**Kick-off: controller cable for the magnetically levitated turbo pump**

Our vacuum pump customers need a cable that joins the pump to its controller, with a branch to the temperature control unit. If a plug falls out in service, the rotor drops onto its touchdown bearings, so every plug must lock. Volume is 2,000 a year.

**Circuits**
- Motor: three phases, 6 A, 120 V, plus earth.
- Magnetic bearings: 20 conductors, 1.5 A.
- Sensors: 14 pairs, sensitive to pickup.
- Temperature control: four pairs, 0.5 A.

**Mates with**
- Controller: 60-way rack-and-panel socket, rows of 21, 18 and 21, pitch 4 mm, rows 5.3 mm apart, for a 105 x 23 mm shroud. It has two locking studs.
- Pump: 52-way receptacle for a 40 mm barrel, with three bayonet pins.
- Temperature unit: MIL-DTL-26482 series I, shell 12, arrangement 12-10.

Allow 100 N to mate either large plug.

**Targets**
- Length 3.0 m within 5%, as the controller is tuned to it; branch at least 0.35 m.
- Controller plug within 180 x 60 x 40 mm.
- Pump plug within 120 mm of the receptacle's face; cable leaving at 90 degrees, to either of two opposite sides.
- Locked by hand: at most 120 degrees of turn and 5 N m on the round plugs, at most 20 N on the controller plug.
- Pull along the cable, and pull straight off the socket: 100 N on the large plugs, 50 N on the branch.
- 1,500 V AC for 60 s between circuits.
- Earth between the large plugs' shells at most 0.1 ohm.
- Loss at full load at most 15 W; it runs in closed trunking.
- Mass at most 3.2 kg.

**Use**
Cleanroom air, 0 to 60 C, wiped with isopropyl alcohol. Plugged only with power off and the rotor at rest.

**Means**
We assemble, solder and test in house and have a toolroom. Our suppliers cover castings, forgings, mouldings, rubber, extrusions, pressings, sheet work, machining, printing, plating and cable making.

The designer's answer:

## What the circuits ask of the cable

The pump has one receptacle, so all its 52 circuits go into one jacket. Separate power and signal cables would need two entries into the same plug. The cable is 20 mm over black PVC, with a tinned braid under the jacket. Each sensor pair is twisted inside its own foil, because the phases run beside it for 3 m. What the pairs still pick up, also where the foils end inside the plugs, has to be measured with the motor running.

The loss limit guides the wire sizes. Each core is about 3.3 m long from contact to contact. AWG16 for the motor is then 0.044 ohm and AWG20 for the bearings 0.11 ohm. The loss is 3 x 6² x 0.044 + 20 x 1.5² x 0.11 = 9.7 W. With AWG24 bearing cores (0.28 ohm) it would be about 17 W, over the limit. The sensors take AWG24. The temperature circuits run in a 6 mm branch cable that enters the controller plug beside the main one.

## A flat plug on the controller

A cable straight out of the back leaves too little room in 60 mm. The solder cups end 22 mm behind the mouth and a clamp takes 15 mm, so an 80 mm row of cores would have to gather into a 20 mm jacket within 23 mm. The cables therefore leave through one short end, and the plug is a flat box.

The box is two folded pieces of 1.5 mm steel, nickel-plated: a hood that carries the contacts and the cable clamp, and a cover that laps over it. At 2,000 a year, laser cutting and bending need no form tool. They ask for open corners beside the bends. Two welded brackets hold the contact block, and a welded pad holds the cables.

The block is injection moulded in glass-filled PBT, with 60 pins trapped by their collars under a bonded retainer. Two keys at one end stop a reversed socket 2.5 mm before it reaches the pins. The motor phases stand at least 2.6 mm from any signal pin. Four beryllium copper finger strips, soldered inside the mouth, join the box to the socket's shell.

## Locking onto the two studs

A spring latch would be quick, but a snagged cable could release it. A stainless slider with two hooks moves 4 mm behind the studs instead, and a knurled nut on the back then clamps it. The ends of a slot in the cover stop it. A wave washer keeps it in place while the nut is slack.

The hooks need notches through the middle of the block's long walls, and these weaken the floor. Four ribs, 4 mm high, run past them. At 100 N over the 94 mm between the screws, the bending moment is 100 x 94 / 8 = 1,175 N mm. The ribbed section sees about 18 MPa; the bare floor, 14 mm wide less its pin holes, would see 56 MPa. PBT-GF30 breaks at about 120 MPa, and at about half that along a weld line, so the ribbed floor keeps a factor of three.

## Turning the cable at the pump

A straight plug fails on height. A fixed bend of six cable diameters has a 120 mm radius, which alone uses up the 120 mm. The turn therefore happens inside the plug, where the jacket is off and the loose cores follow a 22 mm radius.

The elbow is one aluminium casting with a 3.5 mm wall. A steel core could not be drawn from the curved bore, so it is gravity die cast round a sand core, then machined, polished and nickel-plated. Its 34 cm³ weigh about 92 g, against 230 g in zinc. The cable takes about 1.9 kg of the mass allowed, so the large turned pieces are aluminium too.

A screwed-on elbow would twist the cores as it tightens. A captive nut draws it onto the shell instead. Two teeth on the shell lie in two flutes of the elbow, which gives the two opposite exits. They also carry torque: a 100 N sideways tug, 65 mm from the axis, puts 6,500 / (2 x 18.7) = 174 N on each tooth.

## Bayonets that turn easily

The receptacle's pins run up three ramps in a coupling ring and drop into seats after 95 degrees. The pump ring's ramps have a 30 mm lead, so 95 degrees draws the plug in by 7.9 mm. Each 100 N of mating force asks for 100 x 30 / 2π = 0.48 N m before friction. A wave spring behind the shell's flange holds the pins in their seats.

The branch plug works the same way at its standard size. Its ring, shell and nut are turned aluminium. Its angled backshell is die-cast zinc in two halves, which close on a flatted bead on the nut.

## Contacts by the quarter million

Each cable has 70 pins and 52 sockets, or 244,000 contacts a year. That pays for cold heading, with slots and tines sawn afterwards, then gold over nickel. The pins are brass; the sockets have to spring, so they are phosphor bronze.

The pump sockets' collars are moulded into a rigid PBT carrier, and a rubber insert surrounds the sockets in front of it. The closest collars are 1.0 mm apart, with solid plastic between them. Within a plug all pins are the same length, which is acceptable only because the plugs are never mated live.

## Keeping a pull off the solder

In the controller plug, ribbed steel jaws bite 1.2 mm into the main jacket and 0.4 mm into the branch. On the pump plug, a die-cast zinc clamp body screws onto the elbow and squeezes a rubber gland onto the jacket. Two zinc saddles press 0.9 mm into the gland's sleeve. They leave 2 mm of gap in total, so they tighten on the cable and not on the clamp body.

The earth core and braid end at a screw in the hood and at a tinned brass sleeve pressed onto the elbow's end.

## Bought parts

Cable, screws, wave springs and washers, snap ring, O-ring, knurled nut, clinched stud and standoff, ties and labels are bought.

## Solder in the open, close afterwards

1. Load the contact blocks, and screw the controller plug's into the hood. Fit springs and rings to the round shells.
2. Thread every closed piece onto the cables: hood with grommet, clamp body, compression ring, gland, sleeve, elbow, bushing, nuts, followers and wire grommet.
3. Solder the cores in the open.
4. Slide the round shells on from the front and tighten their nuts, then the clamp body and the saddles. Close the branch's backshell.
5. Fit the earth lugs in the hood, clamp both cables, add the slider, close the cover and fit the knurled nut.
6. Test, coil and tie.

## Check against the brief

| Target | Verdict |
|---|---|
| Length 3.0 m within 5% | Met over the jacket: 3.08 m from hood entry to gland. The cores are 3.3 m, so the buyer must confirm which length the controller is tuned to |
| Branch 0.35 m | Met: 0.40 m |
| Controller plug 180 x 60 x 40 mm | Met: about 161 x 53 x 35 mm with nut and screw heads |
| Pump plug 120 mm | Met: 107.5 mm over the clamp body, at most 110 mm over its screws |
| 90 degree exit, two sides | Met: the elbow bends 90 degrees, and its two opposite flutes fit the shell's teeth either way round |
| Turn 120 degrees | Met: 95 degrees on both |
| Torque 5 N m | To be tested |
| Slide force 20 N | To be tested; 10 N expected |
| Pull along the cable | To be tested |
| Pull off the socket | To be tested, also at the controller plug's cable entry |
| 1,500 V AC | To be tested |
| Earth 0.1 ohm | To be tested with its joints; the earth core alone is 0.044 ohm |
| Loss 15 W | Met: 9.7 W at 20 C, about 11 W at 60 C |
| Mass 3.2 kg | Met: 2.77 kg |
| Fit to the three sockets | To be tried on samples; outer pin rows, shroud, barrel and the 12-10 plug are drawn to the brief. The middle row has 6 mm steps beside its power pins, not 4 mm throughout, so the buyer must confirm that row and the pump's contact layout |
| Cleanroom air, 0 to 60 C, alcohol wiping | To be tested; the buyer has yet to name the cleanroom class |

The slide lock does not return by itself. It can be left open, and nothing in the plug reports that. This stays open: before release, the buyer must say whether the controller can refuse to start the rotor, or the slider needs a return spring. A pull off the socket that comes in at the cable entry is worse for it than a centred one: 100 N there, 156 mm from the far end, levers about 260 N onto studs 60 mm from that end. The cover's back wall then sees about 227 MPa at its fold, and DC01 sheet, as in the hood, may yield from 140 MPa. The cover is therefore made of HC340LA, which holds at least 340 MPa, or 1.5 times that stress. It is still the piece to watch when the 100 N pull at the cable entry is tested.

design.py (build123d, millimetres) builds the pieces and their assembly, and ends with product, the parts list, where each made piece names the folder of its shop programs. Its other words: bodies: what moves as one, the first standing still; joins: how the copies of a body hold; joints: a tree, each at 0 in the pose drawn; after: joints that move first; holds_by: the pair that keeps a setting, or hand, or load; flexible: thin and springy; stops: copies that meet at the end of a range; order: each copy with the way it comes from, and how far; show: about six seconds of the product at work; comes_out: pulls right out; part_of: the larger machine; in_place: wound, tied or threaded where it sits; yearly: how many are made in a year; spec: the ratings, loads, sizes and flows of such a product; harnesses: wires and cables with their ends, holds and runs, cut to length. Part 1 of 2:

FILE: design.py
"""Controller cable of a magnetically levitated turbomolecular pump: 3 m, three plugs, coiled and tied."""

from math import acos, atan2, copysign, cos, degrees, pi, radians, sin, tan

from build123d import *


MAIN_D, BRANCH_D = 20, 6  # the two cables
SQUEEZE, GAP = 0.4, 1  # a clamp's bite on rubber, and half the gap that it leaves to tighten
RUN, PLAY, EDGE, DRAFT = 0.2, 0.1, 0.5, 2  # clearances, chamfer, degrees
FINE, THREAD_LEAD = 1, 0.7  # pitch and chamfer of the shells' threads
M2_5_CLEAR, M3_CLEAR, M4_CLEAR, WASHER_T, LUG_T = 2.9, 3.4, 4.5, 0.5, 0.8
M2_5_WIDE, M3_WIDE = 3.1, 3.8  # over the welded brackets

# Controller plug: x along the mouth, y from the mouth to the back, z across from the middle
SHEET, FOLD_R = 1.5, 1
RELIEF = 0.5  # open corners beside the bends
MOUTH, HOOD_W, HALF = 110, 44, 14
SLOPE, SLOPE_L, RETURN_LIP = 8, 50, 6.5
LAP_W, LAP_FROM, LAP_PLAY = 12, 10, 0.3
SHROUD_L, SHROUD_H, SHROUD_WALL, SHROUD_Y, NOTCH = 105, 23, 2, 2.5, 17
FLOOR_Y, FLOOR_T = 12, 3
FLOOR_RIB_L, FLOOR_RIB_T, FLOOR_RIB_H = 80, 1.8, 4  # they carry the mating force past the notches
POLAR_KEY_L, POLAR_KEY_T = 4, 1.6  # two ribs on one end wall stop a reversed socket 2.5 before the pins
RETAINER_L, RETAINER_H, RETAINER_T = 99.5, 17.5, 1.8
PITCH, ROW, COLUMNS, MOUNT_SPAN = 4, 5.3, 21, 94  # mates with the controller's 60-way rack-and-panel socket
MOUNTS = [(MOUTH - MOUNT_SPAN) / 2, (MOUTH + MOUNT_SPAN) / 2]
BRACKET_T, BRACKET_R, BRACKET_W, BRACKET_L, COVER_SCREW_Y = 3, 2, 7, 22, 30
STRIP_L, STRIP_T, STRIP_R, STRIP_OFF = 32, 0.2, 0.6, 25.5
SLITS, SLIT, SLIT_ROOT = (-8, 0, 8), 0.8, 3.4
FINGER = [(0.5, 0), (4, 0), (10, 1.5), (12, 0.9)]  # mill-hardened strip, at rest; the socket's shell presses it back
STROKE, SLIDER_W, SLIDER_H, SLIDER_FOOT = 4, 32, 22.6, 8
STUD_X, STUD_D, STUD_L = 49, 3, 10
ARM_X, ARM_W, HOOK_L, HOOK_W = 47, 7, 5, 3.5
RAMP_L, RAMP_H = 1.5, 0.6  # locked, the socket's stud stands on the flat behind this lead-in
# Its cable entry: u along the sloping wall, v away from it
MAIN_V, BRANCH_V, BRANCH_Z = 23.5, 11.5, (MAIN_D - BRANCH_D) / 2
CLAMP_U, CLAMP_VS, CLAMP_T, CLAMP_EAR, CLAMP_END = 22.5, (5.4, 36.6), 15, 9, 3
PAD_T, CROWN_T, MAIN_BITE, BRANCH_BITE = 7.4, 4, 1.2, 0.4  # tightened, each jaw bites the jackets so deep
JAW_RIB_W, JAW_RIB_H, JAW_GROOVE_D = 3, 0.7, 18  # three ribs in each jaw
EARTH_AT, STANDOFF_D, STANDOFF_L = (74, 37), 7.1, 8
LUG_Z = HALF + SHEET - STANDOFF_L
EARTH_Z = LUG_Z - 3 * LUG_T - WASHER_T  # the earth screw clamps the lugs of earth core and screens onto the standoff
GROMMET_NECK, GROMMET_RIM, GROMMET_FLANGE = 1, 2.5, 2

# Size 20 and size 16 contacts, as (pin, body, collar, solder cup) diameters
SIGNAL, POWER = (1, 1.8, 2.3, 1.1), (1.6, 2.5, 3, 1.7)
PIN_L, COLLAR_L, SHANK_L, CUP_L = 6.2, 0.8, 10, 3
CUP_SLOT_W, CUP_SLOT_L = 0.6, 1.7  # a slot across each cup vents it and shows the solder
WIRES = {16: (2, POWER), 20: (1.35, SIGNAL), 24: (1, SIGNAL)}  # gauge: diameter over the insulation, and contact
GRIP = 0.2  # how tight they sit in rubber
SOCKET_L, SOCKET_TAIL, SOCKET_DEPTH = 10, 5.5, 2.2
WINDOW_D, WINDOW_Z, WINDOW_OFF, SPREAD, LEAD_IN = 7, 3.8, 1.7, 0.25, 0.3

# Pump plug: z from the coupling ring's face to the back, x toward the cable; three-pin bayonet
RING_D, RING_L, KNURL_D, KNURL_Z = 52, 25, 56, 13.5
RING_BORE, LIP_Z, RING_RECESS = 46, 21.5, 51.5
BAYONET, ENTRY_ANGLE = dict(root=49, width=3, lead=30, end=10, hole=4, entry=6), 25
BARREL_D, BARREL_Z, FLANGE_Z, SPRING_Z, SHELL_END, SHELL_THREAD = 40, 2, 17, 19.5, 31, 42
SHELL_MOUTH, SHELL_BORE, STEP_Z = 33, 35, 6
KEYWAYS, KEYWAY_L, KEYWAY_W, KEYWAY_DEEP = (0, 130, 230), 14, 3.2, 1.2  # barrel, keyways and ramps are greased
INSERT_KEY = dict(w=4, to=17.3)  # it clocks the sockets to the keyways
SOCKET_Z, INSERT_END, CARRIER_END, FOLLOWER_BORE = 3, 11, 14, 32.4
NOSE_Z, SEAL_Z, SEAL_L, SEAL_ROOT, SEAL_BORE, CORD = 22.5, 26, 2, 32.7, 32, 1.5
NOSE_MOUTH, FUNNEL_END = 31.4, SEAL_Z + SEAL_L  # the elbow's nose gathers the outer ring of wires
SOCKET_RINGS, POWER_RING = [(11.1, 21), (14.5, 27)], 4.5  # radius and count; over 3 mm lie round each power socket
TOOTH_W, TOOTH_H, TOOTH_D, TOOTH_BORE = 3.4, 3, SHELL_THREAD - 2 * THREAD_LEAD, 35.6  # two teeth on the shell's end lie in the elbow's flutes
FLUTE_W, FLUTE_END, FLUTE_R = 3.5, 42, 6
NUT_D, NUT_Z, NUT_END = 50, 24, 38.5
NUT_RELIEF = 33
SNAP_Z, SNAP_T, SNAP_W, SNAP_DEEP = 34.5, 1.2, 1.5, 0.8
ELBOW_D, ELBOW_BORE, ELBOW_R, TAIL_Z = 35, 28, 22, 86.5
COLLAR_D, COLLAR_END, FLARE_END = 39, 45.5, 49.5
# Its cable clamp: z along the cable from the plug's axis
TAIL_THREAD, TAIL_START, TAIL_END = 34, 25, 38
BODY_D, BODY_Z, BODY_END, BODY_MOUTH, BODY_RECESS = 42, 27, 48, 38, 2
BODY_FLOOR, BODY_RELIEF = 45, (40, 42)
SLEEVE_D, SLEEVE_BORE, SLEEVE_L, SLEEVE_T = 27, 22, 5, 1.5
SKIRT_D, SKIRT_BORE, SKIRT_END = 32, 29.5, BODY_FLOOR - SHEET
GLAND_D, GLAND_T, GLAND_SLEEVE, GLAND_END = 28, 4.7, 23, 65
POST_L, POST_W, POST_T, POST_SPAN = 10, 7, 3, 32
SADDLE_Z, SADDLE_W, SADDLE_EAR, SADDLE_WALL = BODY_END + POST_L / 2, 8, 8.5, 2.5
SADDLE_BITE = 0.7  # tightened, each seat's centre lies so far past the cable's axis

# Branch plug, axes as for the pump plug; barrel, keys, bayonet and pins mate as MIL-DTL-26482 series I, arrangement 12-10
B_RING_D, B_RING_L, B_GRIP_D, B_GROOVES = 28, 18.5, 29.4, (7, 11.5, 12.6)
B_RING_BORE, B_LIP_Z = 19.3, 15.5
B_BAYONET = dict(root=22.2, width=2.5, lead=15, end=5, hole=3.4, entry=5)
B_BARREL_D, B_BARREL_Z, B_MOUTH, B_PITCH = 15, -0.5, 12.8, 3.3
B_KEYS, B_KEY_D = [(0, 2.4), (105, 1.4), (140, 1.4), (215, 1.4), (265, 1.4)], 17.2  # angle from y, and width
B_KEY_ROOT, B_KEY_SUNK = 0.8, 0.3  # the keys' round roots are sunk into the barrel
B_FLANGE_Z, B_SPRING_Z, B_SHELL_END, B_THREAD, B_RELIEF = 8, 14, 24, 17, 1.5
B_SPRING_BORE, B_SPRING_D, B_SPRING_T, B_SPRING_TURNS = B_THREAD + RUN, B_RING_BORE - 0.3, 0.35, 2
B_BORE, B_INSERT_Z, B_STEP_Z, B_INSERT_END, B_FOLLOWER_BORE = 14, 7.5, 9.3, 11.8, 12.4
B_INSERT_KEY = dict(w=1.5, to=6.95)  # under the master key
B_PIN_Z, B_PIN_L, B_SHANK_L = 10.8, 8.3, 6
B_NUT_D, B_NUT_CONE, B_NUT_END, B_NUT_TOP, B_NUT_EDGE = 29, 24.5, 28, 20, 1.5
B_BEAD_Z, B_BEAD_L, B_BEAD_D, B_WAY, B_INSIDE = 30.5, 3, 13, 8.5, 11.4
B_FLATS, B_FUNNEL = 11.6, 0.8  # four flats on the bead index the backshell
B_SIGHT_D, B_SIGHT_Z, B_SIGHT_ANGLE = 4, 32, 135
B_NECK_D, B_TAIL_D, B_TAIL_Z, B_TAIL_END = 16, 15, 44, 25
B_RIB_X, B_RIB_Z, B_RIB_T, B_RIB_R, B_WEB_T, B_WEB_ANGLE = 11, 37, 4, 3, 4, 12
B_SCREWS = [(-B_RIB_X, B_TAIL_Z), (-B_RIB_X, B_RIB_Z), (B_RIB_X, 33)]  # the third, in the crook
B_CLAMP_X, B_CLAMP_SPAN, B_CLAMP_W, B_EAR, B_SADDLE_WALL = 21.5, 20, 7, 4.5, 1.7
BUSH_D, BUSH_BORE, BUSH_X, BUSH_END = 11.6, 6, 16, 47
BUSH_GROOVE = 1.5  # the earth lead's way out

PIN_XS = [MOUTH / 2 + (k - (COLUMNS - 1) / 2) * PITCH for k in range(COLUMNS)]
SIGNAL_PINS = sorted([(x, z) for x in PIN_XS for z in (-ROW, ROW)] + [(x + PITCH / 2, 0) for x in PIN_XS[1:15]])
POWER_PINS = [(PIN_XS[0], 0)] + [(PIN_XS[17] + k * 1.5 * PITCH, 0) for k in (1, 0, -1)]  # three phases that stand apart, and earth beside the signals
B_PINS = [((k - (n - 1) / 2) * B_PITCH, row * B_PITCH * sin(radians(60))) for row, n in ((-1, 3), (0, 4), (1, 3)) for k in range(n)]


def polar(r, angle, z=0):
    return Vector(r * cos(radians(angle)), r * sin(radians(angle)), z)


SIGNAL_SOCKETS = [polar(r, 360 * k / n) for r, n in SOCKET_RINGS for k in range(n)]
POWER_SOCKETS = [polar(POWER_RING, 45 + 90 * k) for k in range(4)]
CUP_Y, CUP_Z, B_CUP_Z = FLOOR_Y + SHANK_L, SOCKET_Z + SOCKET_L + SOCKET_TAIL, B_PIN_Z + B_SHANK_L

# Nets as (name, gauge, colour, amps)
AXES = ("X1", "Y1", "X2", "Y2", "Z")
MOTOR = [(phase, 16, colour, 6) for phase, colour in zip("UVW", ("red", "white", "black"))]
BEARINGS = [(f"MAG_{axis}{side}_{leg}", 20, "blue", 1.5) for axis in AXES for side in "PN" for leg in "AB"]
SENSORS = [(f"{pair}_{leg}", 24, "grey", 0.05) for pair in [f"POS_{axis}{side}" for axis in AXES for side in "PN"] + ["EXCITE", "SPEED", "TEMP", "IDENT"] for leg in "AB"]
CONTROL = [(f"{pair}_{leg}", 24, "orange", 0.5) for pair in ("THERMISTOR", "HEATER", "VALVE", "ALARM") for leg in "AB"]
EARTH, SCREEN = ("PE", 16, "green-yellow", 0), ("PE", 20, "green-yellow", 0)
MAIN = MOTOR + [EARTH] + BEARINGS + SENSORS
BRAID = ("PE", 16, "green", 0)  # the overall braid with the drain wires of the sensor pairs' foils

# Where the plugs lie
HOOD = Location((-122, -242, 30.3), (-0.5, -22, 76.5))
PUMP = Location((188, -122, 60), (-121, -72, -27))
BRANCH = Location((95, 41, 52), (-48, 8, 138))
SLANT = Pos(MOUTH, 0) * Rot(Z=SLOPE)
TAIL = Pos(0, 0, TAIL_Z) * Rot(Y=90)
B_TAIL = Pos(0, 0, B_TAIL_Z) * Rot(Y=90)
CLAMP = PUMP * TAIL * Rot(Z=115)
B_FACE = BRANCH * Rot(Z=25)
EXIT, BUSH = HOOD * SLANT, BRANCH * B_TAIL

# The coil, clockwise from the hood: (radius, height) at every twelfth of a turn
COIL_START, STEPS = 219, 12
COIL = [(149, 31), (127, 34), (143, 46), (149, 61), (141, 57), (135, 43), (130, 39), (123, 29), (116, 13), (119, 11), (127, 11), (130, 11),
        (127, 11), (134, 13), (147, 11), (149, 11), (146, 13), (143, 21), (131, 18), (110, 13), (93, 11), (88, 11), (90, 12), (96, 14),
        (103, 14), (113, 16), (130, 25), (151, 31), (166, 21), (164, 20), (155, 25), (145, 20), (141, 12), (141, 20), (139, 29), (126, 33),
        (110, 35), (105, 36), (110, 33), (128, 29), (149, 33), (156, 39), (153, 47), (139, 45), (131, 43)]
TIES = {"Left tie": (1, 230), "Back tie": (5, 175), "Right tie": (7, 130)}  # step, and the angle at which the head sits
TIE_W, TIE_T, LABEL_T = 3.6, 1.1, 0.2
LABELS = {"Serial label": (1.6, 30), "Warning label": (4.3, 25)}  # step, length
SAG = 1.3  # of the free turn that carries them
BESIDE = {1: (-10, 9), 2: (-14, 3), 3: (-7, 13), 4.3: (1, 13), 5: (-8, 13)}  # the branch's place beside the first turn
LAY = Edge.make_spline([polar(r, COIL_START - 360 * k / STEPS, z) for k, (r, z) in enumerate(COIL)], parameters=list(range(len(COIL))))


def coil(step, out=0, up=0):
    """A point of the cable's middle line, or one beside it."""
    return Vector(LAY.geom_adaptor().Value(step)) + polar(out, COIL_START - 360 * step / STEPS, up)


def crossing(*steps):
    """The plane square to the turns at these steps, x outward and y up."""
    along = sum((coil(k + 0.1) - coil(k - 0.1) for k in steps), Vector())
    return Plane(sum((coil(k) for k in steps), Vector()) / len(steps), Vector(0, 0, 1).cross(along), along)


def turns(step):
    return range(step, len(COIL), STEPS)


def rod(d, z0, z1, d1=None, mode=Mode.ADD):
    """A round step about z, tapering to d1 if that is given."""
    base = Plane.XY.offset(z0)
    add(Solid.make_cone(d / 2, d1 / 2, z1 - z0, base) if d1 else Solid.make_cylinder(d / 2, z1 - z0, base), mode=mode)


def bore(d, z0, z1, d1=None):
    rod(d, z0, z1, d1, Mode.SUBTRACT)


def knurl(d, z0, z1):
    """A straight knurl of 1 mm pitch."""
    with BuildSketch(Plane.XY.offset(z0), mode=Mode.PRIVATE) as grooves:
        with PolarLocations(d / 2, round(pi * d)):
            RegularPolygon(0.3, 4)
    extrude(grooves.sketch, z1 - z0, mode=Mode.SUBTRACT)


def key(z0, z1, w, to, play=0, mode=Mode.ADD):
    """A key, or its keyway, from the axis toward y."""
    with Locations((0, 0, z0)):
        Box(w - play, to - play / 2, z1 - z0, align=(Align.CENTER, Align.MIN, Align.MIN), mode=mode)


def rims(piece, *places):
    """The round edges at the given (diameter, z)."""
    return [e for e in piece.edges().filter_by(GeomType.CIRCLE) for d, z in places if abs(2 * e.radius - d) + (e.arc_center - Vector(0, 0, z)).length < 0.01]


def taper(depth, angle=DRAFT):
    """What draft takes off a width or diameter."""
    return 2 * depth * tan(radians(angle))


def folded(middle, thickness, radius=FOLD_R):
    """The section of a sheet that is bent along its middle line."""
    end, *corners = map(Vector, middle)
    with BuildSketch() as section:
        with BuildLine():
            for corner, following in zip(corners, corners[1:]):
                before, after = (corner - end).normalized(), (following - corner).normalized()
                setback = (radius + thickness / 2) * tan(radians(before.get_angle(after) / 2))
                end = TangentArc(Line(end, corner - before * setback) @ 1, corner + after * setback, tangent=before) @ 1
            Line(end, corners[-1])
        trace(line_width=thickness)
    return section.sketch


def slanted(u, v):
    return tuple((SLANT * Pos(u, v)).position)[:2]


def across(u, y):
    """How far from the sloping wall, at u along it, a depth y lies."""
    return (y - u * sin(radians(SLOPE))) / cos(radians(SLOPE))


def hull(cables, rim):
    """The outline drawn taut round cables (x, y, diameter), at a distance rim."""
    middle = sum((Vector(x, y) for x, y, _ in cables), Vector()) / len(cables)
    ring = sorted(((Vector(x, y), d / 2 + rim) for x, y, d in cables), key=lambda c: atan2(c[0].Y - middle.Y, c[0].X - middle.X))
    with BuildSketch() as outline:
        with BuildLine():
            spans = []
            for (a, ra), (b, rb) in zip(ring, ring[1:] + ring[:1]):
                out = polar(1, degrees(atan2(b.Y - a.Y, b.X - a.X) - acos((ra - rb) / (b - a).length)))
                spans.append(Line(a + out * ra, b + out * rb))
            for span, following in zip(spans, spans[1:] + spans[:1]):
                TangentArc(span @ 1, following @ 0, tangent=span % 1)
        make_face()
    return outline.sketch


# Controller plug

ENTRY = [(MAIN_V, 0, MAIN_D), (BRANCH_V, BRANCH_Z, BRANCH_D)]
KNEE = FOLD_R + SHEET
BACK = HOOD_W - FOLD_R
END_W = across(SLOPE_L, BACK)
CLAMP_L = CLAMP_VS[1] - CLAMP_VS[0] + 2 * CLAMP_END
JAW_GROOVE_Y = (MAIN_D - JAW_GROOVE_D) / 2 - MAIN_BITE + JAW_RIB_H
HOOK = [(ARM_X, SHROUD_Y + 1), (ARM_X + ARM_W + HOOK_L, SHROUD_Y + 1), (ARM_X + ARM_W + HOOK_L, SHROUD_Y + HOOK_W + 1 - RAMP_H),
        (ARM_X + ARM_W + HOOK_L - RAMP_L, SHROUD_Y + HOOK_W + 1), (ARM_X + ARM_W, SHROUD_Y + HOOK_W + 1), (ARM_X + ARM_W, HOOD_W / 2),
        (STUD_X + SLIDER_W / 2, HOOD_W - SLIDER_FOOT), (STUD_X + SLIDER_W / 2, HOOD_W), (STUD_X - SLIDER_W / 2, HOOD_W),
        (STUD_X - SLIDER_W / 2, HOOD_W - SLIDER_FOOT), (ARM_X, HOOD_W / 2)]


def make_hood():
    top, skin, shoulder = HALF + SHEET / 2, SHEET / 2, HALF - FOLD_R - RELIEF
    with BuildPart() as hood:
        with BuildSketch(Plane.XY.offset(HALF)):
            Polygon((KNEE, 0), (MOUTH, 0), slanted(KNEE - RELIEF, 0), slanted(KNEE - RELIEF, KNEE + RELIEF), slanted(KNEE + RELIEF, KNEE + RELIEF),
                    slanted(KNEE + RELIEF, KNEE), slanted(SLOPE_L - KNEE, KNEE), slanted(SLOPE_L - KNEE, across(SLOPE_L - KNEE, BACK)), (KNEE, BACK), align=None)
        extrude(amount=SHEET)
        with BuildSketch(Plane.XZ):  # labelled end
            add(folded([(skin, -HALF), (skin, top), (2 * KNEE, top)], SHEET))
        extrude(amount=-BACK)
        with Locations((0, BACK, -HALF)):
            Box(SHEET, FOLD_R + SHEET, HALF + shoulder, align=Align.MIN)
        with BuildSketch(Plane(SLANT * Plane.YZ.offset(KNEE + RELIEF).location)):  # sloping wall's bend
            add(folded([(skin, shoulder), (skin, top), (2 * KNEE, top)], SHEET))
        extrude(amount=SLOPE_L - 2 * (KNEE + RELIEF))
        with BuildSketch(Plane(SLANT).offset(-HALF)):  # sloping wall with its return lip
            add(folded([(skin, RETURN_LIP), (skin, skin), (SLOPE_L, skin)], SHEET))
        extrude(amount=HALF + shoulder)
        with BuildSketch(Plane(SLANT * Plane.XZ.offset(-END_W).location)):  # cable end
            add(folded([(SLOPE_L - skin, -HALF), (SLOPE_L - skin, top), (SLOPE_L - 2 * KNEE, top)], SHEET))
        extrude(amount=END_W - KNEE - RELIEF)
        with BuildSketch(Plane(SLANT * Plane.YZ.offset(SLOPE_L).location)):
            add(hull(ENTRY, GROMMET_NECK))
        extrude(amount=-SHEET, mode=Mode.SUBTRACT)
        with Locations(EARTH_AT):
            bore(STANDOFF_D, HALF, HALF + SHEET)
    return hood.part


COVER_L = slanted(SLOPE_L, END_W)[0]
COVER_PLAN = [(SHEET + RUN, BACK - RELIEF), (0, BACK - RELIEF), (0, 0), (MOUTH, 0), slanted(SLOPE_L, 0), (COVER_L, BACK)]


def make_cover():
    low, back, high = -HALF - SHEET / 2, HOOD_W + SHEET / 2, HALF + SHEET + LAP_PLAY + SHEET / 2
    with BuildPart() as cover:
        with BuildSketch(Plane.YZ):
            add(folded([(0, low), (back, low), (back, high), (HOOD_W - LAP_W, high)], SHEET))
        extrude(amount=MOUTH + SLOPE_L)
        with BuildSketch():
            Polygon(*COVER_PLAN, (COVER_L, HOOD_W + SHEET), (SHEET + RUN, HOOD_W + SHEET), align=None)
        extrude(amount=2 * HALF, both=True, mode=Mode.INTERSECT)
        with Locations((0, 0, HALF - FOLD_R)):
            Box(LAP_FROM, 2 * HOOD_W, HALF, align=Align.MIN, mode=Mode.SUBTRACT)
        with BuildSketch(Plane.XZ.offset(-HOOD_W)):  # the slot's ends stop the slider
            with Locations((STUD_X + STROKE / 2, 0)):
                SlotOverall(STROKE + STUD_D, M3_CLEAR)
        extrude(amount=-SHEET, mode=Mode.SUBTRACT)
        with Locations(*[(x, COVER_SCREW_Y) for x in MOUNTS]):
            bore(M3_WIDE, -HALF - SHEET, -HALF)
    return cover.part


def make_bracket():
    side = HALF - BRACKET_T / 2
    with BuildPart() as bracket:
        with BuildSketch(Plane.YZ):
            add(folded([(BRACKET_L, -side), (BRACKET_T / 2, -side), (BRACKET_T / 2, side), (BRACKET_L, side)], BRACKET_T, BRACKET_R))
        extrude(amount=BRACKET_W / 2, both=True)
        with Locations(Rot(X=-90)):
            bore(2.5, 0, BRACKET_T)
        with Locations((0, COVER_SCREW_Y - FLOOR_Y - FLOOR_T)):
            bore(3, -HALF, 0)
    return bracket.part


def make_pin_block():
    """z runs from the back of the floor toward the mouth."""
    high = FLOOR_Y + FLOOR_T - SHROUD_Y
    with BuildPart() as block:
        with BuildSketch():
            RectangleRounded(SHROUD_L, SHROUD_H, 2)
        extrude(amount=high, taper=1)
        with BuildSketch(Plane.XY.offset(high)):
            RectangleRounded(SHROUD_L - 2 * SHROUD_WALL, SHROUD_H - 2 * SHROUD_WALL, 1)
        extrude(amount=FLOOR_T - high, taper=1, mode=Mode.SUBTRACT)
        fillet(block.faces().filter_by(Plane.XY).sort_by(Axis.Z)[1].edges(), EDGE)
        with BuildSketch(Plane.XY.offset(high)):  # notches for the hooks
            with GridLocations(0, SHROUD_H, 1, 2):
                Rectangle(NOTCH + taper(high, 1), 2 * SHROUD_WALL + 1)
        extrude(amount=-high, taper=1, mode=Mode.SUBTRACT)
        with BuildSketch(Plane.XY.offset(high)):  # polarising keys
            with Locations(*[((SHROUD_WALL - SHROUD_L) / 2, z) for z in (-ROW, ROW)]):
                Rectangle(POLAR_KEY_L + SHROUD_WALL / 2, POLAR_KEY_T, align=(Align.MIN, Align.CENTER))
        extrude(amount=FLOOR_T - high, taper=-1)
        with BuildSketch():  # ribs beside each row
            with GridLocations(0, ROW, 1, 4):
                SlotOverall(FLOOR_RIB_L, FLOOR_RIB_T)
        extrude(amount=-FLOOR_RIB_H, taper=1)
        for size, places in ((SIGNAL, SIGNAL_PINS), (POWER, POWER_PINS)):
            with Locations(*[(x - MOUTH / 2, z) for x, z in places]):
                bore(size[1] + RUN, 0, FLOOR_T)
        with GridLocations(MOUNT_SPAN, 0, 2, 1):
            bore(M2_5_WIDE, 0, FLOOR_T)
    return block.part


def make_pin_retainer():
    """It is bonded to the block's floor and traps the pins' collars."""
    with BuildPart() as retainer:
        with BuildSketch():
            RectangleRounded(RETAINER_L, RETAINER_H, 1)
        extrude(amount=RETAINER_T, taper=1)
        with Locations(*[(SHROUD_WALL - SHROUD_L / 2, z) for z in (-ROW, ROW)]):
            Box(2 * POLAR_KEY_L + 1, POLAR_KEY_T + 1, 2 * RETAINER_T, mode=Mode.SUBTRACT)
        for (tip, _, collar, _), places in ((SIGNAL, SIGNAL_PINS), (POWER, POWER_PINS)):
            with Locations(*[(x - MOUTH / 2, z) for x, z in places]):
                bore(tip + RUN, 0, RETAINER_T)
                bore(collar + RUN, 0, COLLAR_L + PLAY)
        with GridLocations(MOUNT_SPAN, 0, 2, 1):
            bore(M2_5_WIDE, 0, RETAINER_T)
    return retainer.part


def solder_cup(mouth, cup):
    """A slotted hole under the plane of its mouth."""
    with Locations(mouth):
        bore(cup, -CUP_L, 0)
        Box(2 * cup, CUP_SLOT_W, 2 * CUP_SLOT_L, mode=Mode.SUBTRACT)


def pin(tip, body, collar, cup, length=PIN_L, shank=SHANK_L):
    """The collar sits on z = 0, the solder cup opens downward."""
    with BuildPart() as contact:
        rod(body, -shank, 0)
        rod(collar, 0, COLLAR_L)
        rod(tip, COLLAR_L, COLLAR_L + length)
        fillet(rims(contact, (tip, COLLAR_L + length)), 0.4 * tip)
        solder_cup(Pos(0, 0, -shank) * Rot(Y=180), cup)
    return contact.part


def make_signal_pin():
    return pin(*SIGNAL)


def make_power_pin():
    return pin(*POWER)


def make_finger_strip():
    with BuildPart() as strip:
        with BuildSketch(Plane.YZ):
            add(folded(FINGER, STRIP_T, STRIP_R))
        extrude(amount=STRIP_L / 2, both=True)
        with BuildSketch():
            with Locations(*[(x, SLIT_ROOT + STRIP_L / 2) for x in SLITS]):
                SlotCenterToCenter(STRIP_L, SLIT, rotation=90)
        extrude(amount=HALF, both=True, mode=Mode.SUBTRACT)
    return strip.part


def make_slider():
    side, back = (SLIDER_H - SHEET) / 2, HOOD_W - SHEET / 2
    with BuildPart() as slider:
        with BuildSketch(Plane.YZ):
            add(folded([(0, -side), (back, -side), (back, side), (0, side)], SHEET, SHEET))
        extrude(amount=MOUTH)
        with BuildSketch():
            Polygon(*HOOK, align=None)
        extrude(amount=HALF, both=True, mode=Mode.INTERSECT)
        with Locations(Pos(STUD_X, HOOD_W) * Rot(X=90)):
            bore(STUD_D, 0, SHEET)
    return slider.part


def ribbed_seat(side):
    """The main cable's seat in the jaw on that side of it; two grooves leave three ribs."""
    with Locations((MAIN_V, -side * MAIN_BITE)):
        bore(MAIN_D, -CLAMP_T / 2, CLAMP_T / 2)
    with Locations(*[(MAIN_V, side * JAW_GROOVE_Y, z) for z in (-JAW_RIB_W, JAW_RIB_W)]):
        bore(JAW_GROOVE_D, -JAW_RIB_W / 2, JAW_RIB_W / 2)


def make_clamp_pad():
    """It cradles both cables; x is v, and y points to the hood's wall."""
    with BuildPart() as pad:
        with BuildSketch():
            with Locations((sum(CLAMP_VS) / 2, HALF - PAD_T / 2)):
                RectangleRounded(CLAMP_L, PAD_T, EDGE)
            with Locations((BRANCH_V, BRANCH_Z - BRANCH_BITE)):
                Circle(BRANCH_D / 2, mode=Mode.SUBTRACT)
        extrude(amount=CLAMP_T / 2, both=True)
        ribbed_seat(1)
        with Locations(*[Pos(v, 0) * Rot(X=-90) for v in CLAMP_VS]):
            bore(3, 0, HALF)
    return pad.part


def make_hood_saddle():
    """It presses both cables into the pad; axes as for the pad."""
    feet = BRANCH_Z - BRANCH_D / 2 + BRANCH_BITE
    with BuildPart() as saddle:
        with BuildSketch():
            with Locations((MAIN_V, MAIN_BITE)):
                Circle(MAIN_D / 2 + CROWN_T)
            split(bisect_by=Plane.XZ)
            with Locations((sum(CLAMP_VS) / 2, (feet - CLAMP_EAR) / 2)):
                RectangleRounded(CLAMP_L, feet + CLAMP_EAR, EDGE)
            with Locations((MAIN_V, MAIN_BITE + MAIN_D / 2)):
                Rectangle(MAIN_D, MAIN_D, mode=Mode.SUBTRACT)
        extrude(amount=CLAMP_T / 2, both=True)
        ribbed_seat(-1)
        with Locations(*[Pos(v, 0) * Rot(X=-90) for v in CLAMP_VS]):
            bore(M3_CLEAR, -CLAMP_EAR, feet)
    return saddle.part


def make_entry_grommet():
    with BuildPart() as grommet:
        for z, rim, high in ((-GROMMET_FLANGE, GROMMET_RIM, GROMMET_FLANGE), (0, GROMMET_NECK, SHEET), (SHEET, GROMMET_RIM, GROMMET_FLANGE)):
            with BuildSketch(Plane.XY.offset(z)):
                add(hull(ENTRY, rim))
            extrude(amount=high)
        for v, z, d in ENTRY:
            with Locations((v, z)):
                Hole(d / 2)
    return grommet.part


# Pump plug

FLUTE_TOP = FLUTE_END - FLUTE_R * sin(acos(1 - (COLLAR_D - SHELL_BORE) / (2 * FLUTE_R)))


def bayonet(inside, root, width, lead, end, hole, entry):
    """Three right-hand ramps, each with a mouth, and at its end a hole that seats the receptacle's pin."""
    with BuildPart() as track:
        with BuildSketch(Plane.XZ.rotated((0, 0, -360 * width / lead))):
            with Locations((root / 2, -width)):
                Rectangle(root - inside, width, align=(Align.MAX, Align.CENTER))
        sweep(path=Edge.make_helix(lead, end + width, root / 2, (0, 0, -width)).rotate(Axis.Z, -360 * width / lead), is_frenet=True)
        with Locations(polar((root + PLAY - entry) / 2, ENTRY_ANGLE)):
            rod(entry, -width, width)
        with Locations(Pos(0, 0, end) * Rot(Z=360 * end / lead) * Rot(Y=90)):
            rod(hole, inside / 2 - 1, root)
    return [Rot(Z=120 * k) * track.part for k in range(3)]


def make_coupling_ring():
    with BuildPart() as ring:
        rod(RING_D, 0, KNURL_Z)
        rod(KNURL_D, KNURL_Z, RING_L)
        chamfer(rims(ring, (RING_D, 0)), 1)
        chamfer(rims(ring, (KNURL_D, KNURL_Z), (KNURL_D, RING_L)), EDGE)
        knurl(KNURL_D, KNURL_Z, RING_L)
        bore(RING_BORE, 0, LIP_Z)
        bore(SHELL_THREAD + RUN, LIP_Z, NUT_Z)
        bore(RING_RECESS, NUT_Z, RING_L)
        add(bayonet(RING_BORE, **BAYONET), mode=Mode.SUBTRACT)
    return ring.part


def make_pump_shell():
    with BuildPart() as shell:
        rod(BARREL_D, BARREL_Z, FLANGE_Z)
        rod(RING_BORE - RUN, FLANGE_Z, SPRING_Z)
        rod(SHELL_THREAD, SPRING_Z, SHELL_END)
        chamfer(rims(shell, (BARREL_D, BARREL_Z), (SHELL_THREAD, SHELL_END)), THREAD_LEAD)
        with BuildSketch(Plane.XY.offset(SHELL_END)):  # teeth
            Circle(TOOTH_D / 2)
            Rectangle(SHELL_THREAD, TOOTH_W, mode=Mode.INTERSECT)
        extrude(amount=TOOTH_H)
        bore(SHELL_MOUTH, BARREL_Z, STEP_Z)
        bore(SHELL_BORE, STEP_Z, SHELL_END)
        bore(SHELL_BORE, SHELL_END - 1, SHELL_END, TOOTH_BORE)
        bore(TOOTH_BORE, SHELL_END, SHELL_END + TOOTH_H)
        key(BARREL_Z, STEP_Z, **INSERT_KEY, mode=Mode.SUBTRACT)
        with BuildSketch(*[Rot(Z=a) * Plane.YZ.offset(BARREL_D / 2).location for a in KEYWAYS]):
            with Locations((0, BARREL_Z)):
                SlotOverall(2 * KEYWAY_L, KEYWAY_W, rotation=90)
        extrude(amount=-KEYWAY_DEEP, mode=Mode.SUBTRACT)
    return shell.part


def socket(tip, body, collar, cup):
    """The slit mouth at z = 0 is narrower than the pin; a window behind it leaves two spring tines."""
    with BuildPart() as contact:
        rod(body, 0, SOCKET_L + SOCKET_TAIL)
        rod(collar, SOCKET_L - COLLAR_L, SOCKET_L)
        bore(tip - SPREAD, 0, SOCKET_DEPTH)
        bore(tip - SPREAD + 2 * LEAD_IN, 0, LEAD_IN, tip - SPREAD)
        solder_cup(Pos(0, 0, SOCKET_L + SOCKET_TAIL), cup)
        Box(collar, tip / 2, 2 * SOCKET_DEPTH, mode=Mode.SUBTRACT)
        with BuildSketch(Plane.XZ):
            with Locations(*[(side * (body / 2 + WINDOW_OFF), WINDOW_Z) for side in (-1, 1)]):
                Circle(WINDOW_D / 2)
        extrude(amount=(tip + PLAY) / 2, both=True, mode=Mode.SUBTRACT)
    return contact.part


def make_signal_socket():
    return socket(*SIGNAL)


def make_power_socket():
    return socket(*POWER)


def make_socket_insert():
    """The elbow nut squeezes its shoulder onto the shell's step."""
    with BuildPart() as insert:
        rod(SHELL_MOUTH - PLAY, BARREL_Z, STEP_Z)
        rod(SHELL_BORE - PLAY, STEP_Z - EDGE, INSERT_END)
        key(BARREL_Z, STEP_Z, **INSERT_KEY)
        for size, places in ((SIGNAL, SIGNAL_SOCKETS), (POWER, POWER_SOCKETS)):
            with Locations(*places):
                bore(size[1] - GRIP, BARREL_Z, INSERT_END)
                bore(size[1] + 2 * LEAD_IN, BARREL_Z, BARREL_Z + EDGE, size[1] - GRIP)
    return insert.part


def make_socket_carrier():
    """A rigid disc, moulded round the sockets' collars."""
    with BuildPart() as carrier:
        rod(SHELL_BORE - RUN - taper(CARRIER_END - INSERT_END, 1), INSERT_END, CARRIER_END, SHELL_BORE - RUN)
        for (_, body, collar, _), places in ((SIGNAL, SIGNAL_SOCKETS), (POWER, POWER_SOCKETS)):
            with Locations(*places):
                bore(body, INSERT_END, CARRIER_END)
                bore(collar, SOCKET_Z + SOCKET_L - COLLAR_L, SOCKET_Z + SOCKET_L)
    return carrier.part


def make_wire_grommet():
    """It slides over the soldered cups, and closes on the insulation behind them."""
    with BuildPart() as grommet:
        rod(FOLLOWER_BORE, CARRIER_END, NOSE_Z)
        for gauge, (d, contact) in WIRES.items():
            with Locations(*[place for place, net in zip(POWER_SOCKETS + SIGNAL_SOCKETS, MAIN) if net[1] == gauge]):
                bore(contact[1], CARRIER_END, CUP_Z + EDGE)
                bore(d - PLAY, CARRIER_END, NOSE_Z)
    return grommet.part


def make_follower():
    with BuildPart() as follower:
        rod(SHELL_BORE - RUN, CARRIER_END, NOSE_Z)
        bore(FOLLOWER_BORE, CARRIER_END, NOSE_Z)
    return follower.part


def elbow_tube(d, start, end):
    """A solid of diameter d along the elbow, from z = start to x = end."""
    with BuildPart() as tube:
        with BuildLine(Plane.XZ):
            FilletPolyline((0, start), (0, TAIL_Z), (end, TAIL_Z), radius=ELBOW_R)
        with BuildSketch(Plane.XY.offset(start)):
            Circle(d / 2)
        sweep()
    return tube.part


def make_elbow():
    with BuildPart() as elbow:
        add(elbow_tube(ELBOW_D, FLARE_END, TAIL_START))
        rod(COLLAR_D, COLLAR_END, FLARE_END, ELBOW_D)
        rod(COLLAR_D, SNAP_Z + SNAP_W, COLLAR_END)
        rod(COLLAR_D - 2 * SNAP_DEEP, SNAP_Z, SNAP_Z + SNAP_W)
        rod(COLLAR_D, SHELL_END, SNAP_Z)
        rod(SHELL_BORE - PLAY, NOSE_Z, SHELL_END)
        chamfer(rims(elbow, (SHELL_BORE - PLAY, NOSE_Z)), EDGE)
        add(Pos(0, 0, SEAL_Z) * washer(SEAL_ROOT, SHELL_BORE, SEAL_L), mode=Mode.SUBTRACT)
        with BuildSketch(Plane.XZ):  # flutes for the shell's teeth
            with Locations(*[(side * (SHELL_BORE / 2 + FLUTE_R), SHELL_END) for side in (-1, 1)]):
                SlotCenterToCenter(2 * (FLUTE_TOP - SHELL_END), 2 * FLUTE_R, rotation=90)
        extrude(amount=FLUTE_W / 2, both=True, mode=Mode.SUBTRACT)
        with Locations(TAIL):
            rod(TAIL_THREAD, TAIL_START, TAIL_END - THREAD_LEAD)
            rod(TAIL_THREAD, TAIL_END - THREAD_LEAD, TAIL_END, TAIL_THREAD - 2 * THREAD_LEAD)
        add(elbow_tube(ELBOW_BORE, NOSE_Z, TAIL_END), mode=Mode.SUBTRACT)
        bore(NOSE_MOUTH, NOSE_Z, FUNNEL_END, ELBOW_BORE)
    return elbow.part


def make_elbow_nut():
    with BuildPart() as nut:
        rod(NUT_D, NUT_Z, NUT_END)
        chamfer(rims(nut, (NUT_D, NUT_END)), 1)
        chamfer(rims(nut, (NUT_D, NUT_Z)), EDGE)
        bore(SHELL_THREAD, NUT_Z, NUT_RELIEF)
        bore(SHELL_THREAD + EDGE, NUT_RELIEF, SNAP_Z + SNAP_T)
        bore(COLLAR_D + RUN, NUT_RELIEF, NUT_END)
    return nut.part


def make_shield_sleeve():
    """Its nose pinches the braid in the elbow. The clamp body presses it home through its skirt, metal on metal."""
    with BuildPart() as sleeve:
        rod(SLEEVE_D, TAIL_END - SLEEVE_L, TAIL_END)
        rod(SKIRT_D, TAIL_END, SKIRT_END)
        chamfer(rims(sleeve, (SLEEVE_D, TAIL_END - SLEEVE_L)), EDGE)
        bore(SLEEVE_BORE, TAIL_END - SLEEVE_L, SKIRT_END)
        bore(SKIRT_BORE, TAIL_END + SLEEVE_T, SKIRT_END)
    return sleeve.part


def washer(inside, outside, thickness):
    with BuildPart() as ring:
        rod(outside, 0, thickness)
        bore(inside, 0, thickness)
    return ring.part


def make_gland():
    """A flange that the clamp body squeezes, and a sleeve under the saddles."""
    with BuildPart() as gland:
        rod(GLAND_D, TAIL_END + SLEEVE_T, TAIL_END + SLEEVE_T + GLAND_T)
        rod(GLAND_SLEEVE, TAIL_END + SLEEVE_T, GLAND_END)
        bore(MAIN_D, TAIL_END, GLAND_END)
    return gland.part


def make_compression_ring():
    return washer(GLAND_SLEEVE + EDGE, SKIRT_D, SHEET)


def make_clamp_body(as_cast=False):
    with BuildPart() as body:
        rod(BODY_D, BODY_Z, BODY_END, BODY_D - taper(BODY_END - BODY_Z, 1))
        fillet(body.edges().sort_by(Axis.Z)[-1], 1)
        with BuildSketch(Plane.XY.offset(BODY_END)):  # centring posts
            with GridLocations(POST_SPAN, 0, 2, 1):
                RectangleRounded(POST_W, POST_T, 1)
        extrude(amount=POST_L, taper=1.5)
        fillet([e for wire in body.faces().filter_by(Plane.XY).sort_by(Axis.Z)[1].inner_wires() for e in wire.edges()], 0.4)
        cored = TAIL_THREAD - 1.5 - taper(BODY_FLOOR - BODY_Z, 1.5)
        bore(TAIL_THREAD - 1.5, BODY_Z, BODY_FLOOR, cored)
        fillet(rims(body, (cored, BODY_FLOOR)), 0.4)
        bore(GLAND_SLEEVE + 1 + taper(BODY_END - BODY_FLOOR, 4), BODY_FLOOR, BODY_END, GLAND_SLEEVE + 1)
        if not as_cast:
            bore(BODY_MOUTH, BODY_Z, BODY_Z + BODY_RECESS)
            bore(TAIL_THREAD - FINE, BODY_Z, BODY_FLOOR)
            bore(TAIL_THREAD, BODY_Z, BODY_RELIEF[0])
            bore(TAIL_THREAD + EDGE, *BODY_RELIEF)
            with Locations(*[Pos(x, 0, SADDLE_Z) * Rot(X=90) for x in (-POST_SPAN / 2, POST_SPAN / 2)]):
                bore(M4_CLEAR, -POST_T, POST_T)
    return body.part


def cast_saddle(seat, span, gap, ear, wall, width, holes, as_cast, bite=0):
    """Parted in the middle of its width."""
    lean = taper(width / 2, 1.5)
    with BuildPart() as saddle:
        rod(seat + 2 * wall, 0, width / 2, seat + 2 * wall - lean)
        split(bisect_by=Plane.XZ.offset(-(gap + ear) / 2), keep=Keep.BOTTOM)
        with BuildSketch():
            with Locations((0, (gap + ear) / 2)):
                RectangleRounded(span + width, ear - gap, 1)
        extrude(amount=width / 2, taper=1.5)
        with Locations((0, -bite)):
            bore(seat - SQUEEZE, 0, width / 2, seat - SQUEEZE + lean)
        mirror(about=Plane.XY)
        for x, d in zip((-span / 2, span / 2), () if as_cast else holes):
            with Locations(Pos(x, 0) * Rot(X=-90)):
                bore(d, 0, 2 * ear)
    return saddle.part


def make_pump_saddle(as_cast=False):
    return cast_saddle(GLAND_SLEEVE, POST_SPAN, POST_T / 2 + GAP, SADDLE_EAR, SADDLE_WALL, SADDLE_W, (4, M4_CLEAR), as_cast, SADDLE_BITE)


# Branch plug

B_PIN_PLACES = [Pos(x, y, B_PIN_Z) * Rot(Y=180) for x, y in B_PINS]


def make_branch_ring():
    with BuildPart() as ring:
        rod(B_RING_D, 0, B_RING_L)
        rod(B_GRIP_D, B_GROOVES[0], B_GROOVES[1])
        rod(B_GRIP_D, B_GROOVES[2], B_RING_L)
        chamfer(rims(ring, (B_RING_D, 0), (B_GRIP_D, B_RING_L)), EDGE)
        bore(B_RING_BORE, 0, B_LIP_Z)
        bore(B_THREAD + RUN, B_LIP_Z, B_RING_L)
        add(bayonet(B_RING_BORE, **B_BAYONET), mode=Mode.SUBTRACT)
    return ring.part


def keyed_barrel():
    with BuildSketch() as outline:
        Circle(B_BARREL_D / 2)
        for angle, width in B_KEYS:
            side, radius = width / 2 + B_KEY_ROOT, B_BARREL_D / 2 + B_KEY_ROOT - B_KEY_SUNK
            root = radius * sin(acos(side / radius))
            with Locations(Rot(Z=angle)):
                Rectangle(width, B_KEY_D, align=(Align.CENTER, Align.MIN))
                Rectangle(2 * side, root, align=(Align.CENTER, Align.MIN))
                with Locations((-side, root), (side, root)):
                    Circle(B_KEY_ROOT, mode=Mode.SUBTRACT)
        Circle(B_KEY_D / 2, mode=Mode.INTERSECT)
    return outline.sketch


def make_branch_shell():
    with BuildPart() as shell:
        with BuildSketch(Plane.XY.offset(B_BARREL_Z)):
            add(keyed_barrel())
        extrude(amount=B_FLANGE_Z - B_BARREL_Z)
        rod(B_RING_BORE - RUN, B_FLANGE_Z, B_SPRING_Z)
        rod(B_THREAD, B_SPRING_Z, B_SHELL_END)
        chamfer(rims(shell, (B_THREAD, B_SHELL_END)), THREAD_LEAD)
        bore(B_MOUTH, B_BARREL_Z, B_STEP_Z)
        bore(B_BORE, B_STEP_Z, B_SHELL_END)
        key(B_BARREL_Z, B_STEP_Z, **B_INSERT_KEY, mode=Mode.SUBTRACT)
    return shell.part


def make_branch_pin():
    return pin(*SIGNAL, B_PIN_L, B_SHANK_L)


def make_branch_insert():
    """It is moulded round the pins' collars, and goes into the shell from the back."""
    tip, body, collar, _ = SIGNAL
    with BuildPart() as insert:
        rod(B_MOUTH - PLAY, B_INSERT_Z, B_STEP_Z)
        rod(B_BORE - PLAY, B_STEP_Z, B_INSERT_END)
        key(B_INSERT_Z, B_STEP_Z, **B_INSERT_KEY, play=PLAY)
        with Locations(*B_PINS):
            bore(tip, B_INSERT_Z, B_PIN_Z)
            bore(collar, B_PIN_Z - COLLAR_L, B_PIN_Z)
            bore(body, B_PIN_Z, B_INSERT_END)
    return insert.part


def make_branch_follower():
    """It lines the shell round the cups, and holds the insert on its step."""
    return washer(B_FOLLOWER_BORE, B_BORE - PLAY, B_SHELL_END - B_INSERT_END)


def squared_bead():
    with BuildSketch() as outline:
        Circle(B_BEAD_D / 2)
        Rectangle(B_FLATS, B_FLATS, mode=Mode.INTERSECT)
    return outline.sketch


def make_branch_nut():
    with BuildPart() as nut:
        rod(B_NUT_D, B_RING_L, B_NUT_CONE)
        chamfer(rims(nut, (B_NUT_D, B_RING_L)), B_NUT_EDGE)
        rod(B_NUT_D, B_NUT_CONE, B_NUT_END, B_NUT_TOP)
        knurl(B_NUT_D, B_RING_L, B_NUT_END)
        rod(B_INSIDE, B_NUT_END, B_BEAD_Z)
        with BuildSketch(Plane.XY.offset(B_BEAD_Z)):
            add(squared_bead())
        extrude(amount=B_BEAD_L)
        bore(B_THREAD, B_RING_L, B_SHELL_END)
        bore(B_THREAD + EDGE, B_SHELL_END - B_RELIEF, B_SHELL_END)
        bore(B_WAY, B_SHELL_END, B_BEAD_Z + B_BEAD_L)
        chamfer(rims(nut, (B_WAY, B_SHELL_END), (B_WAY, B_BEAD_Z + B_BEAD_L)), B_FUNNEL)
    return nut.part


def backshell_way(wall=0):
    """The wire way, with the flatted groove for the nut's bead."""
    with BuildPart() as passage:
        rod(B_BEAD_D + RUN + wall, B_BEAD_Z - PLAY - wall, B_BEAD_Z + B_BEAD_L + RUN + wall)
        Box(B_NECK_D, B_FLATS + wall, 2 * B_TAIL_Z, mode=Mode.INTERSECT)
        rod(B_INSIDE + wall, B_NUT_END + PLAY, B_TAIL_Z)
        with Locations(B_TAIL):
            rod(BUSH_D - SQUEEZE + wall, 0, B_TAIL_END)
            Sphere((B_INSIDE + wall) / 2 + RUN)
    return passage.part


def backshell_half(side, hole, as_cast):
    """One half of the angled backshell, parted on y = 0; it clamps the nut's neck behind the bead."""
    top, ear_z = B_TAIL_Z + B_NECK_D / 2 + 1, B_TAIL_Z + GAP + B_EAR / 2 + PLAY
    with BuildPart() as half:
        rod(B_NECK_D, B_NUT_END + PLAY, top)
        fillet(rims(half, (B_NECK_D, top)), 5.5)
        with Locations(B_TAIL):
            rod(B_TAIL_D, 0, B_TAIL_END)
        with BuildSketch(Plane.XZ):  # a screw rib on each side of the neck
            for x, z in B_SCREWS[1:]:
                with Locations((x - copysign(1, x), (z + B_TAIL_Z) / 2)):
                    RectangleRounded(2 * (B_RIB_R + 1), B_TAIL_Z - z + 2 * B_RIB_R, B_RIB_R)
        extrude(amount=-side * B_RIB_T, taper=DRAFT)
        with BuildSketch(Plane.XZ):  # clamp ear
            with Locations((B_CLAMP_X - PLAY, ear_z)):
                RectangleRounded(B_CLAMP_W, B_EAR, 1)
        extrude(amount=-side * (B_CLAMP_SPAN + B_CLAMP_W) / 2, taper=1)
        with BuildSketch(Plane.YZ):  # a web from the neck to the ear
            with Locations((0, ear_z)):
                Trapezoid(B_WEB_T, B_TAIL_D, 90 - DRAFT, rotation=-90 * side)
        extrude(amount=B_CLAMP_X, dir=polar(1, side * B_WEB_ANGLE))
        with BuildSketch(Plane.XZ):  # room for the saddle
            with Locations((B_CLAMP_X - B_CLAMP_W / 2 - EDGE, B_TAIL_Z + GAP)):
                Rectangle(B_TAIL_D, B_TAIL_D, align=(Align.MIN, Align.MAX))
        extrude(amount=-side * B_TAIL_D, taper=-1, mode=Mode.SUBTRACT)
        add(backshell_way(), mode=Mode.SUBTRACT)
        if not as_cast:
            with Locations((B_CLAMP_X, side * B_CLAMP_SPAN / 2)):
                bore(3, B_TAIL_Z, top)
            with Locations(*[Pos(x, 0, z) * Rot(X=90) for x, z in B_SCREWS]):
                bore(hole, -B_RIB_T, B_RIB_T)
            with Locations(Pos(0, 0, B_SIGHT_Z) * Rot(Z=B_SIGHT_ANGLE) * Rot(Y=90)):  # a sight hole onto the bead, in the cap
                bore(B_SIGHT_D, 0, B_NECK_D / 2)
        split(bisect_by=Plane.XZ.offset(-side * RUN), keep=Keep.BOTTOM if side > 0 else Keep.TOP)
    return half.part


def make_backshell(as_cast=False):
    return backshell_half(-1, 2.5, as_cast)


def make_backshell_cap(as_cast=False):
    return backshell_half(1, M2_5_CLEAR, as_cast)


def make_branch_saddle(as_cast=False):
    return cast_saddle(BUSH_D, B_CLAMP_SPAN, GAP, B_EAR, B_SADDLE_WALL, B_CLAMP_W, (M3_CLEAR, M3_CLEAR), as_cast)


def make_bushing():
    with BuildPart() as bushing:
        with BuildSketch():
            Circle(BUSH_D / 2)
            Circle(BUSH_BORE / 2, mode=Mode.SUBTRACT)
            with Locations((BUSH_BORE / 2, 0)):
                SlotOverall(2 * BUSH_GROOVE, BUSH_GROOVE, mode=Mode.SUBTRACT)
        extrude(amount=BUSH_END - BUSH_X)
    return bushing.part


# Bought parts

def make_screw(d, length, button=False):
    head, high = (5.7, 1.65) if button else {2.5: (5, 2.1), 3: (5.6, 2.4), 4: (8, 3.1)}[d]
    with BuildPart() as screw:
        rod(d, -length, 0)
        rod(head, 0, high)
        fillet(rims(screw, (head, high)), high / 2)
        with Locations(Pos(0, 0, high), Pos(0, 0, high) * Rot(Z=90)):
            Box(d, d / 5, high, mode=Mode.SUBTRACT)
    return screw.part


def make_stud():
    with BuildPart() as stud:
        rod(STUD_D, 0, STUD_L)
    return stud.part


def make_lock_nut():
    with BuildPart() as nut:
        rod(6, 0, 3.9)
        rod(12, 3.9, 6.9)
        Hole(STUD_D / 2)
    return nut.part


def make_wave_spring(inside, outside, room, thickness, waves):
    """Drawn 0.2 higher than the room it presses in."""
    rise = (room + 0.2 - thickness) / 2
    edges = [Edge.make_spline([polar(d / 2, a, rise * (1 - cos(radians(waves * a)))) for a in range(0, 360, 15)], periodic=True) for d in (inside, outside)]
    with BuildPart() as spring:
        add(Solid.extrude(Face.make_surface_from_curves(*edges), (0, 0, thickness)))
    return spring.part


def make_o_ring():
    with BuildPart() as ring:
        Torus((SEAL_BORE + CORD) / 2, CORD / 2)
    return ring.part


def bundle(*steps):
    """The cables at these steps, as (x, y, diameter) in their crossing."""
    cables = [(coil(k), MAIN_D) for k in steps] + [(coil(k, *BESIDE[k]), BRANCH_D) for k in steps if k in BESIDE]
    return [(*tuple(crossing(*steps).to_local_coords(p))[:2], d) for p, d in cables]

def make_tie(step, head):
    cables = bundle(*turns(step))
    with BuildPart() as tie:
        with BuildSketch() as strap:
            add(hull(cables, SQUEEZE + TIE_T))
            add(hull(cables, SQUEEZE), mode=Mode.SUBTRACT)
        extrude(amount=TIE_W / 2, both=True)
        spot = strap.face().distance_to_with_closest_points(polar(100, head))[1]
        with Locations(Pos(spot) * Rot(Z=head) * Pos(TIE_T, 0)):
            Box(4 * TIE_T, 6.5, 6.5)
            Box(2 * TIE_T, 3, TIE_W + 0.4, align=(Align.MIN, Align.CENTER, Align.CENTER), mode=Mode.SUBTRACT)
            Box(3 * TIE_T, TIE_T, TIE_W, align=(Align.MIN, Align.CENTER, Align.CENTER))
    return tie.part


def make_serial_label(step, length):
    with BuildPart() as label:
        with BuildSketch(Plane.YZ):
            with Locations((MAIN_D / 2 + PLAY, 0)):
                Rectangle(LABEL_T, length, align=(Align.MIN, Align.CENTER))
        revolve(revolution_arc=270)
    return label.part


def make_warning_label(step, length):
    with BuildPart() as label:
        with BuildSketch():
            add(hull(bundle(step), PLAY + LABEL_T))
            add(hull(bundle(step), PLAY), mode=Mode.SUBTRACT)
        extrude(amount=length / 2, both=True)
    return label.part


def make_hood_label():
    with BuildPart() as label:
        with BuildSketch(Plane.YZ):
            RectangleRounded(30, 20, 0.5)
        extrude(amount=-0.1)
    return label.part


if __name__ == "__main__":
    signal_pin, power_pin, signal_socket, power_socket = make_signal_pin(), make_power_pin(), make_signal_socket(), make_power_socket()
    bracket, strip, pump_saddle, branch_pin = make_bracket(), make_finger_strip(), make_pump_saddle(), make_branch_pin()
    standoff, small_washer, large_washer = washer(4, STANDOFF_D, STANDOFF_L), washer(3.2, 7, WASHER_T), washer(4.3, 9, WASHER_T)
    FORWARD, BACKWARD, UNDER, ALONG = Rot(X=90), Rot(X=-90), Rot(X=180), Plane.YZ.location
    SADDLES = [CLAMP * Pos(0, 0, SADDLE_Z) * Rot(Z=a) for a in (0, 180)]
    B_CLAMP = BRANCH * B_TAIL * Pos(0, 0, B_CLAMP_X) * Rot(Z=-90)
    B_EARS = [B_CLAMP * Pos(x, B_EAR + lug) * BACKWARD for x, lug in ((-B_CLAMP_SPAN / 2, LUG_T), (B_CLAMP_SPAN / 2, 0))]
    tied = {name: crossing(*turns(k)).location for name, (k, _) in TIES.items()} | {name: Pos(0, 0, -SAG) * crossing(k).location for name, (k, _) in LABELS.items()}
    assembly = Compound(children=[
        HOOD * make_hood(),  # Hood-1
        HOOD * make_cover(),  # Cover-1
        *[HOOD * Pos(x, FLOOR_Y + FLOOR_T) * bracket for x in MOUNTS],  # Bracket
        HOOD * Pos(MOUTH / 2, FLOOR_Y + FLOOR_T) * FORWARD * make_pin_block(),  # Pin block-1
        *[HOOD * Pos(x, FLOOR_Y, z) * FORWARD * signal_pin for x, z in SIGNAL_PINS],  # Signal pin
        *[HOOD * Pos(x, FLOOR_Y, z) * FORWARD * power_pin for x, z in POWER_PINS],  # Power pin
        HOOD * Pos(MOUTH / 2, FLOOR_Y) * FORWARD * make_pin_retainer(),  # Pin retainer-1
        *[HOOD * Pos(x, FLOOR_Y - RETAINER_T) * FORWARD * make_screw(2.5, 8) for x in MOUNTS],  # Block screw
        *[HOOD * Pos(MOUTH / 2 + x, 0) * Rot(Y=a) * Pos(0, 0, STRIP_T / 2 - HALF) * strip for a in (180, 0) for x in (-STRIP_OFF, STRIP_OFF)],  # Finger strip
        HOOD * make_slider(),  # Slider-1
        HOOD * Pos(STUD_X, HOOD_W - SHEET) * BACKWARD * make_stud(),  # Stud-1
        HOOD * Pos(STUD_X, HOOD_W + SHEET) * BACKWARD * small_washer,  # Slider washer-1
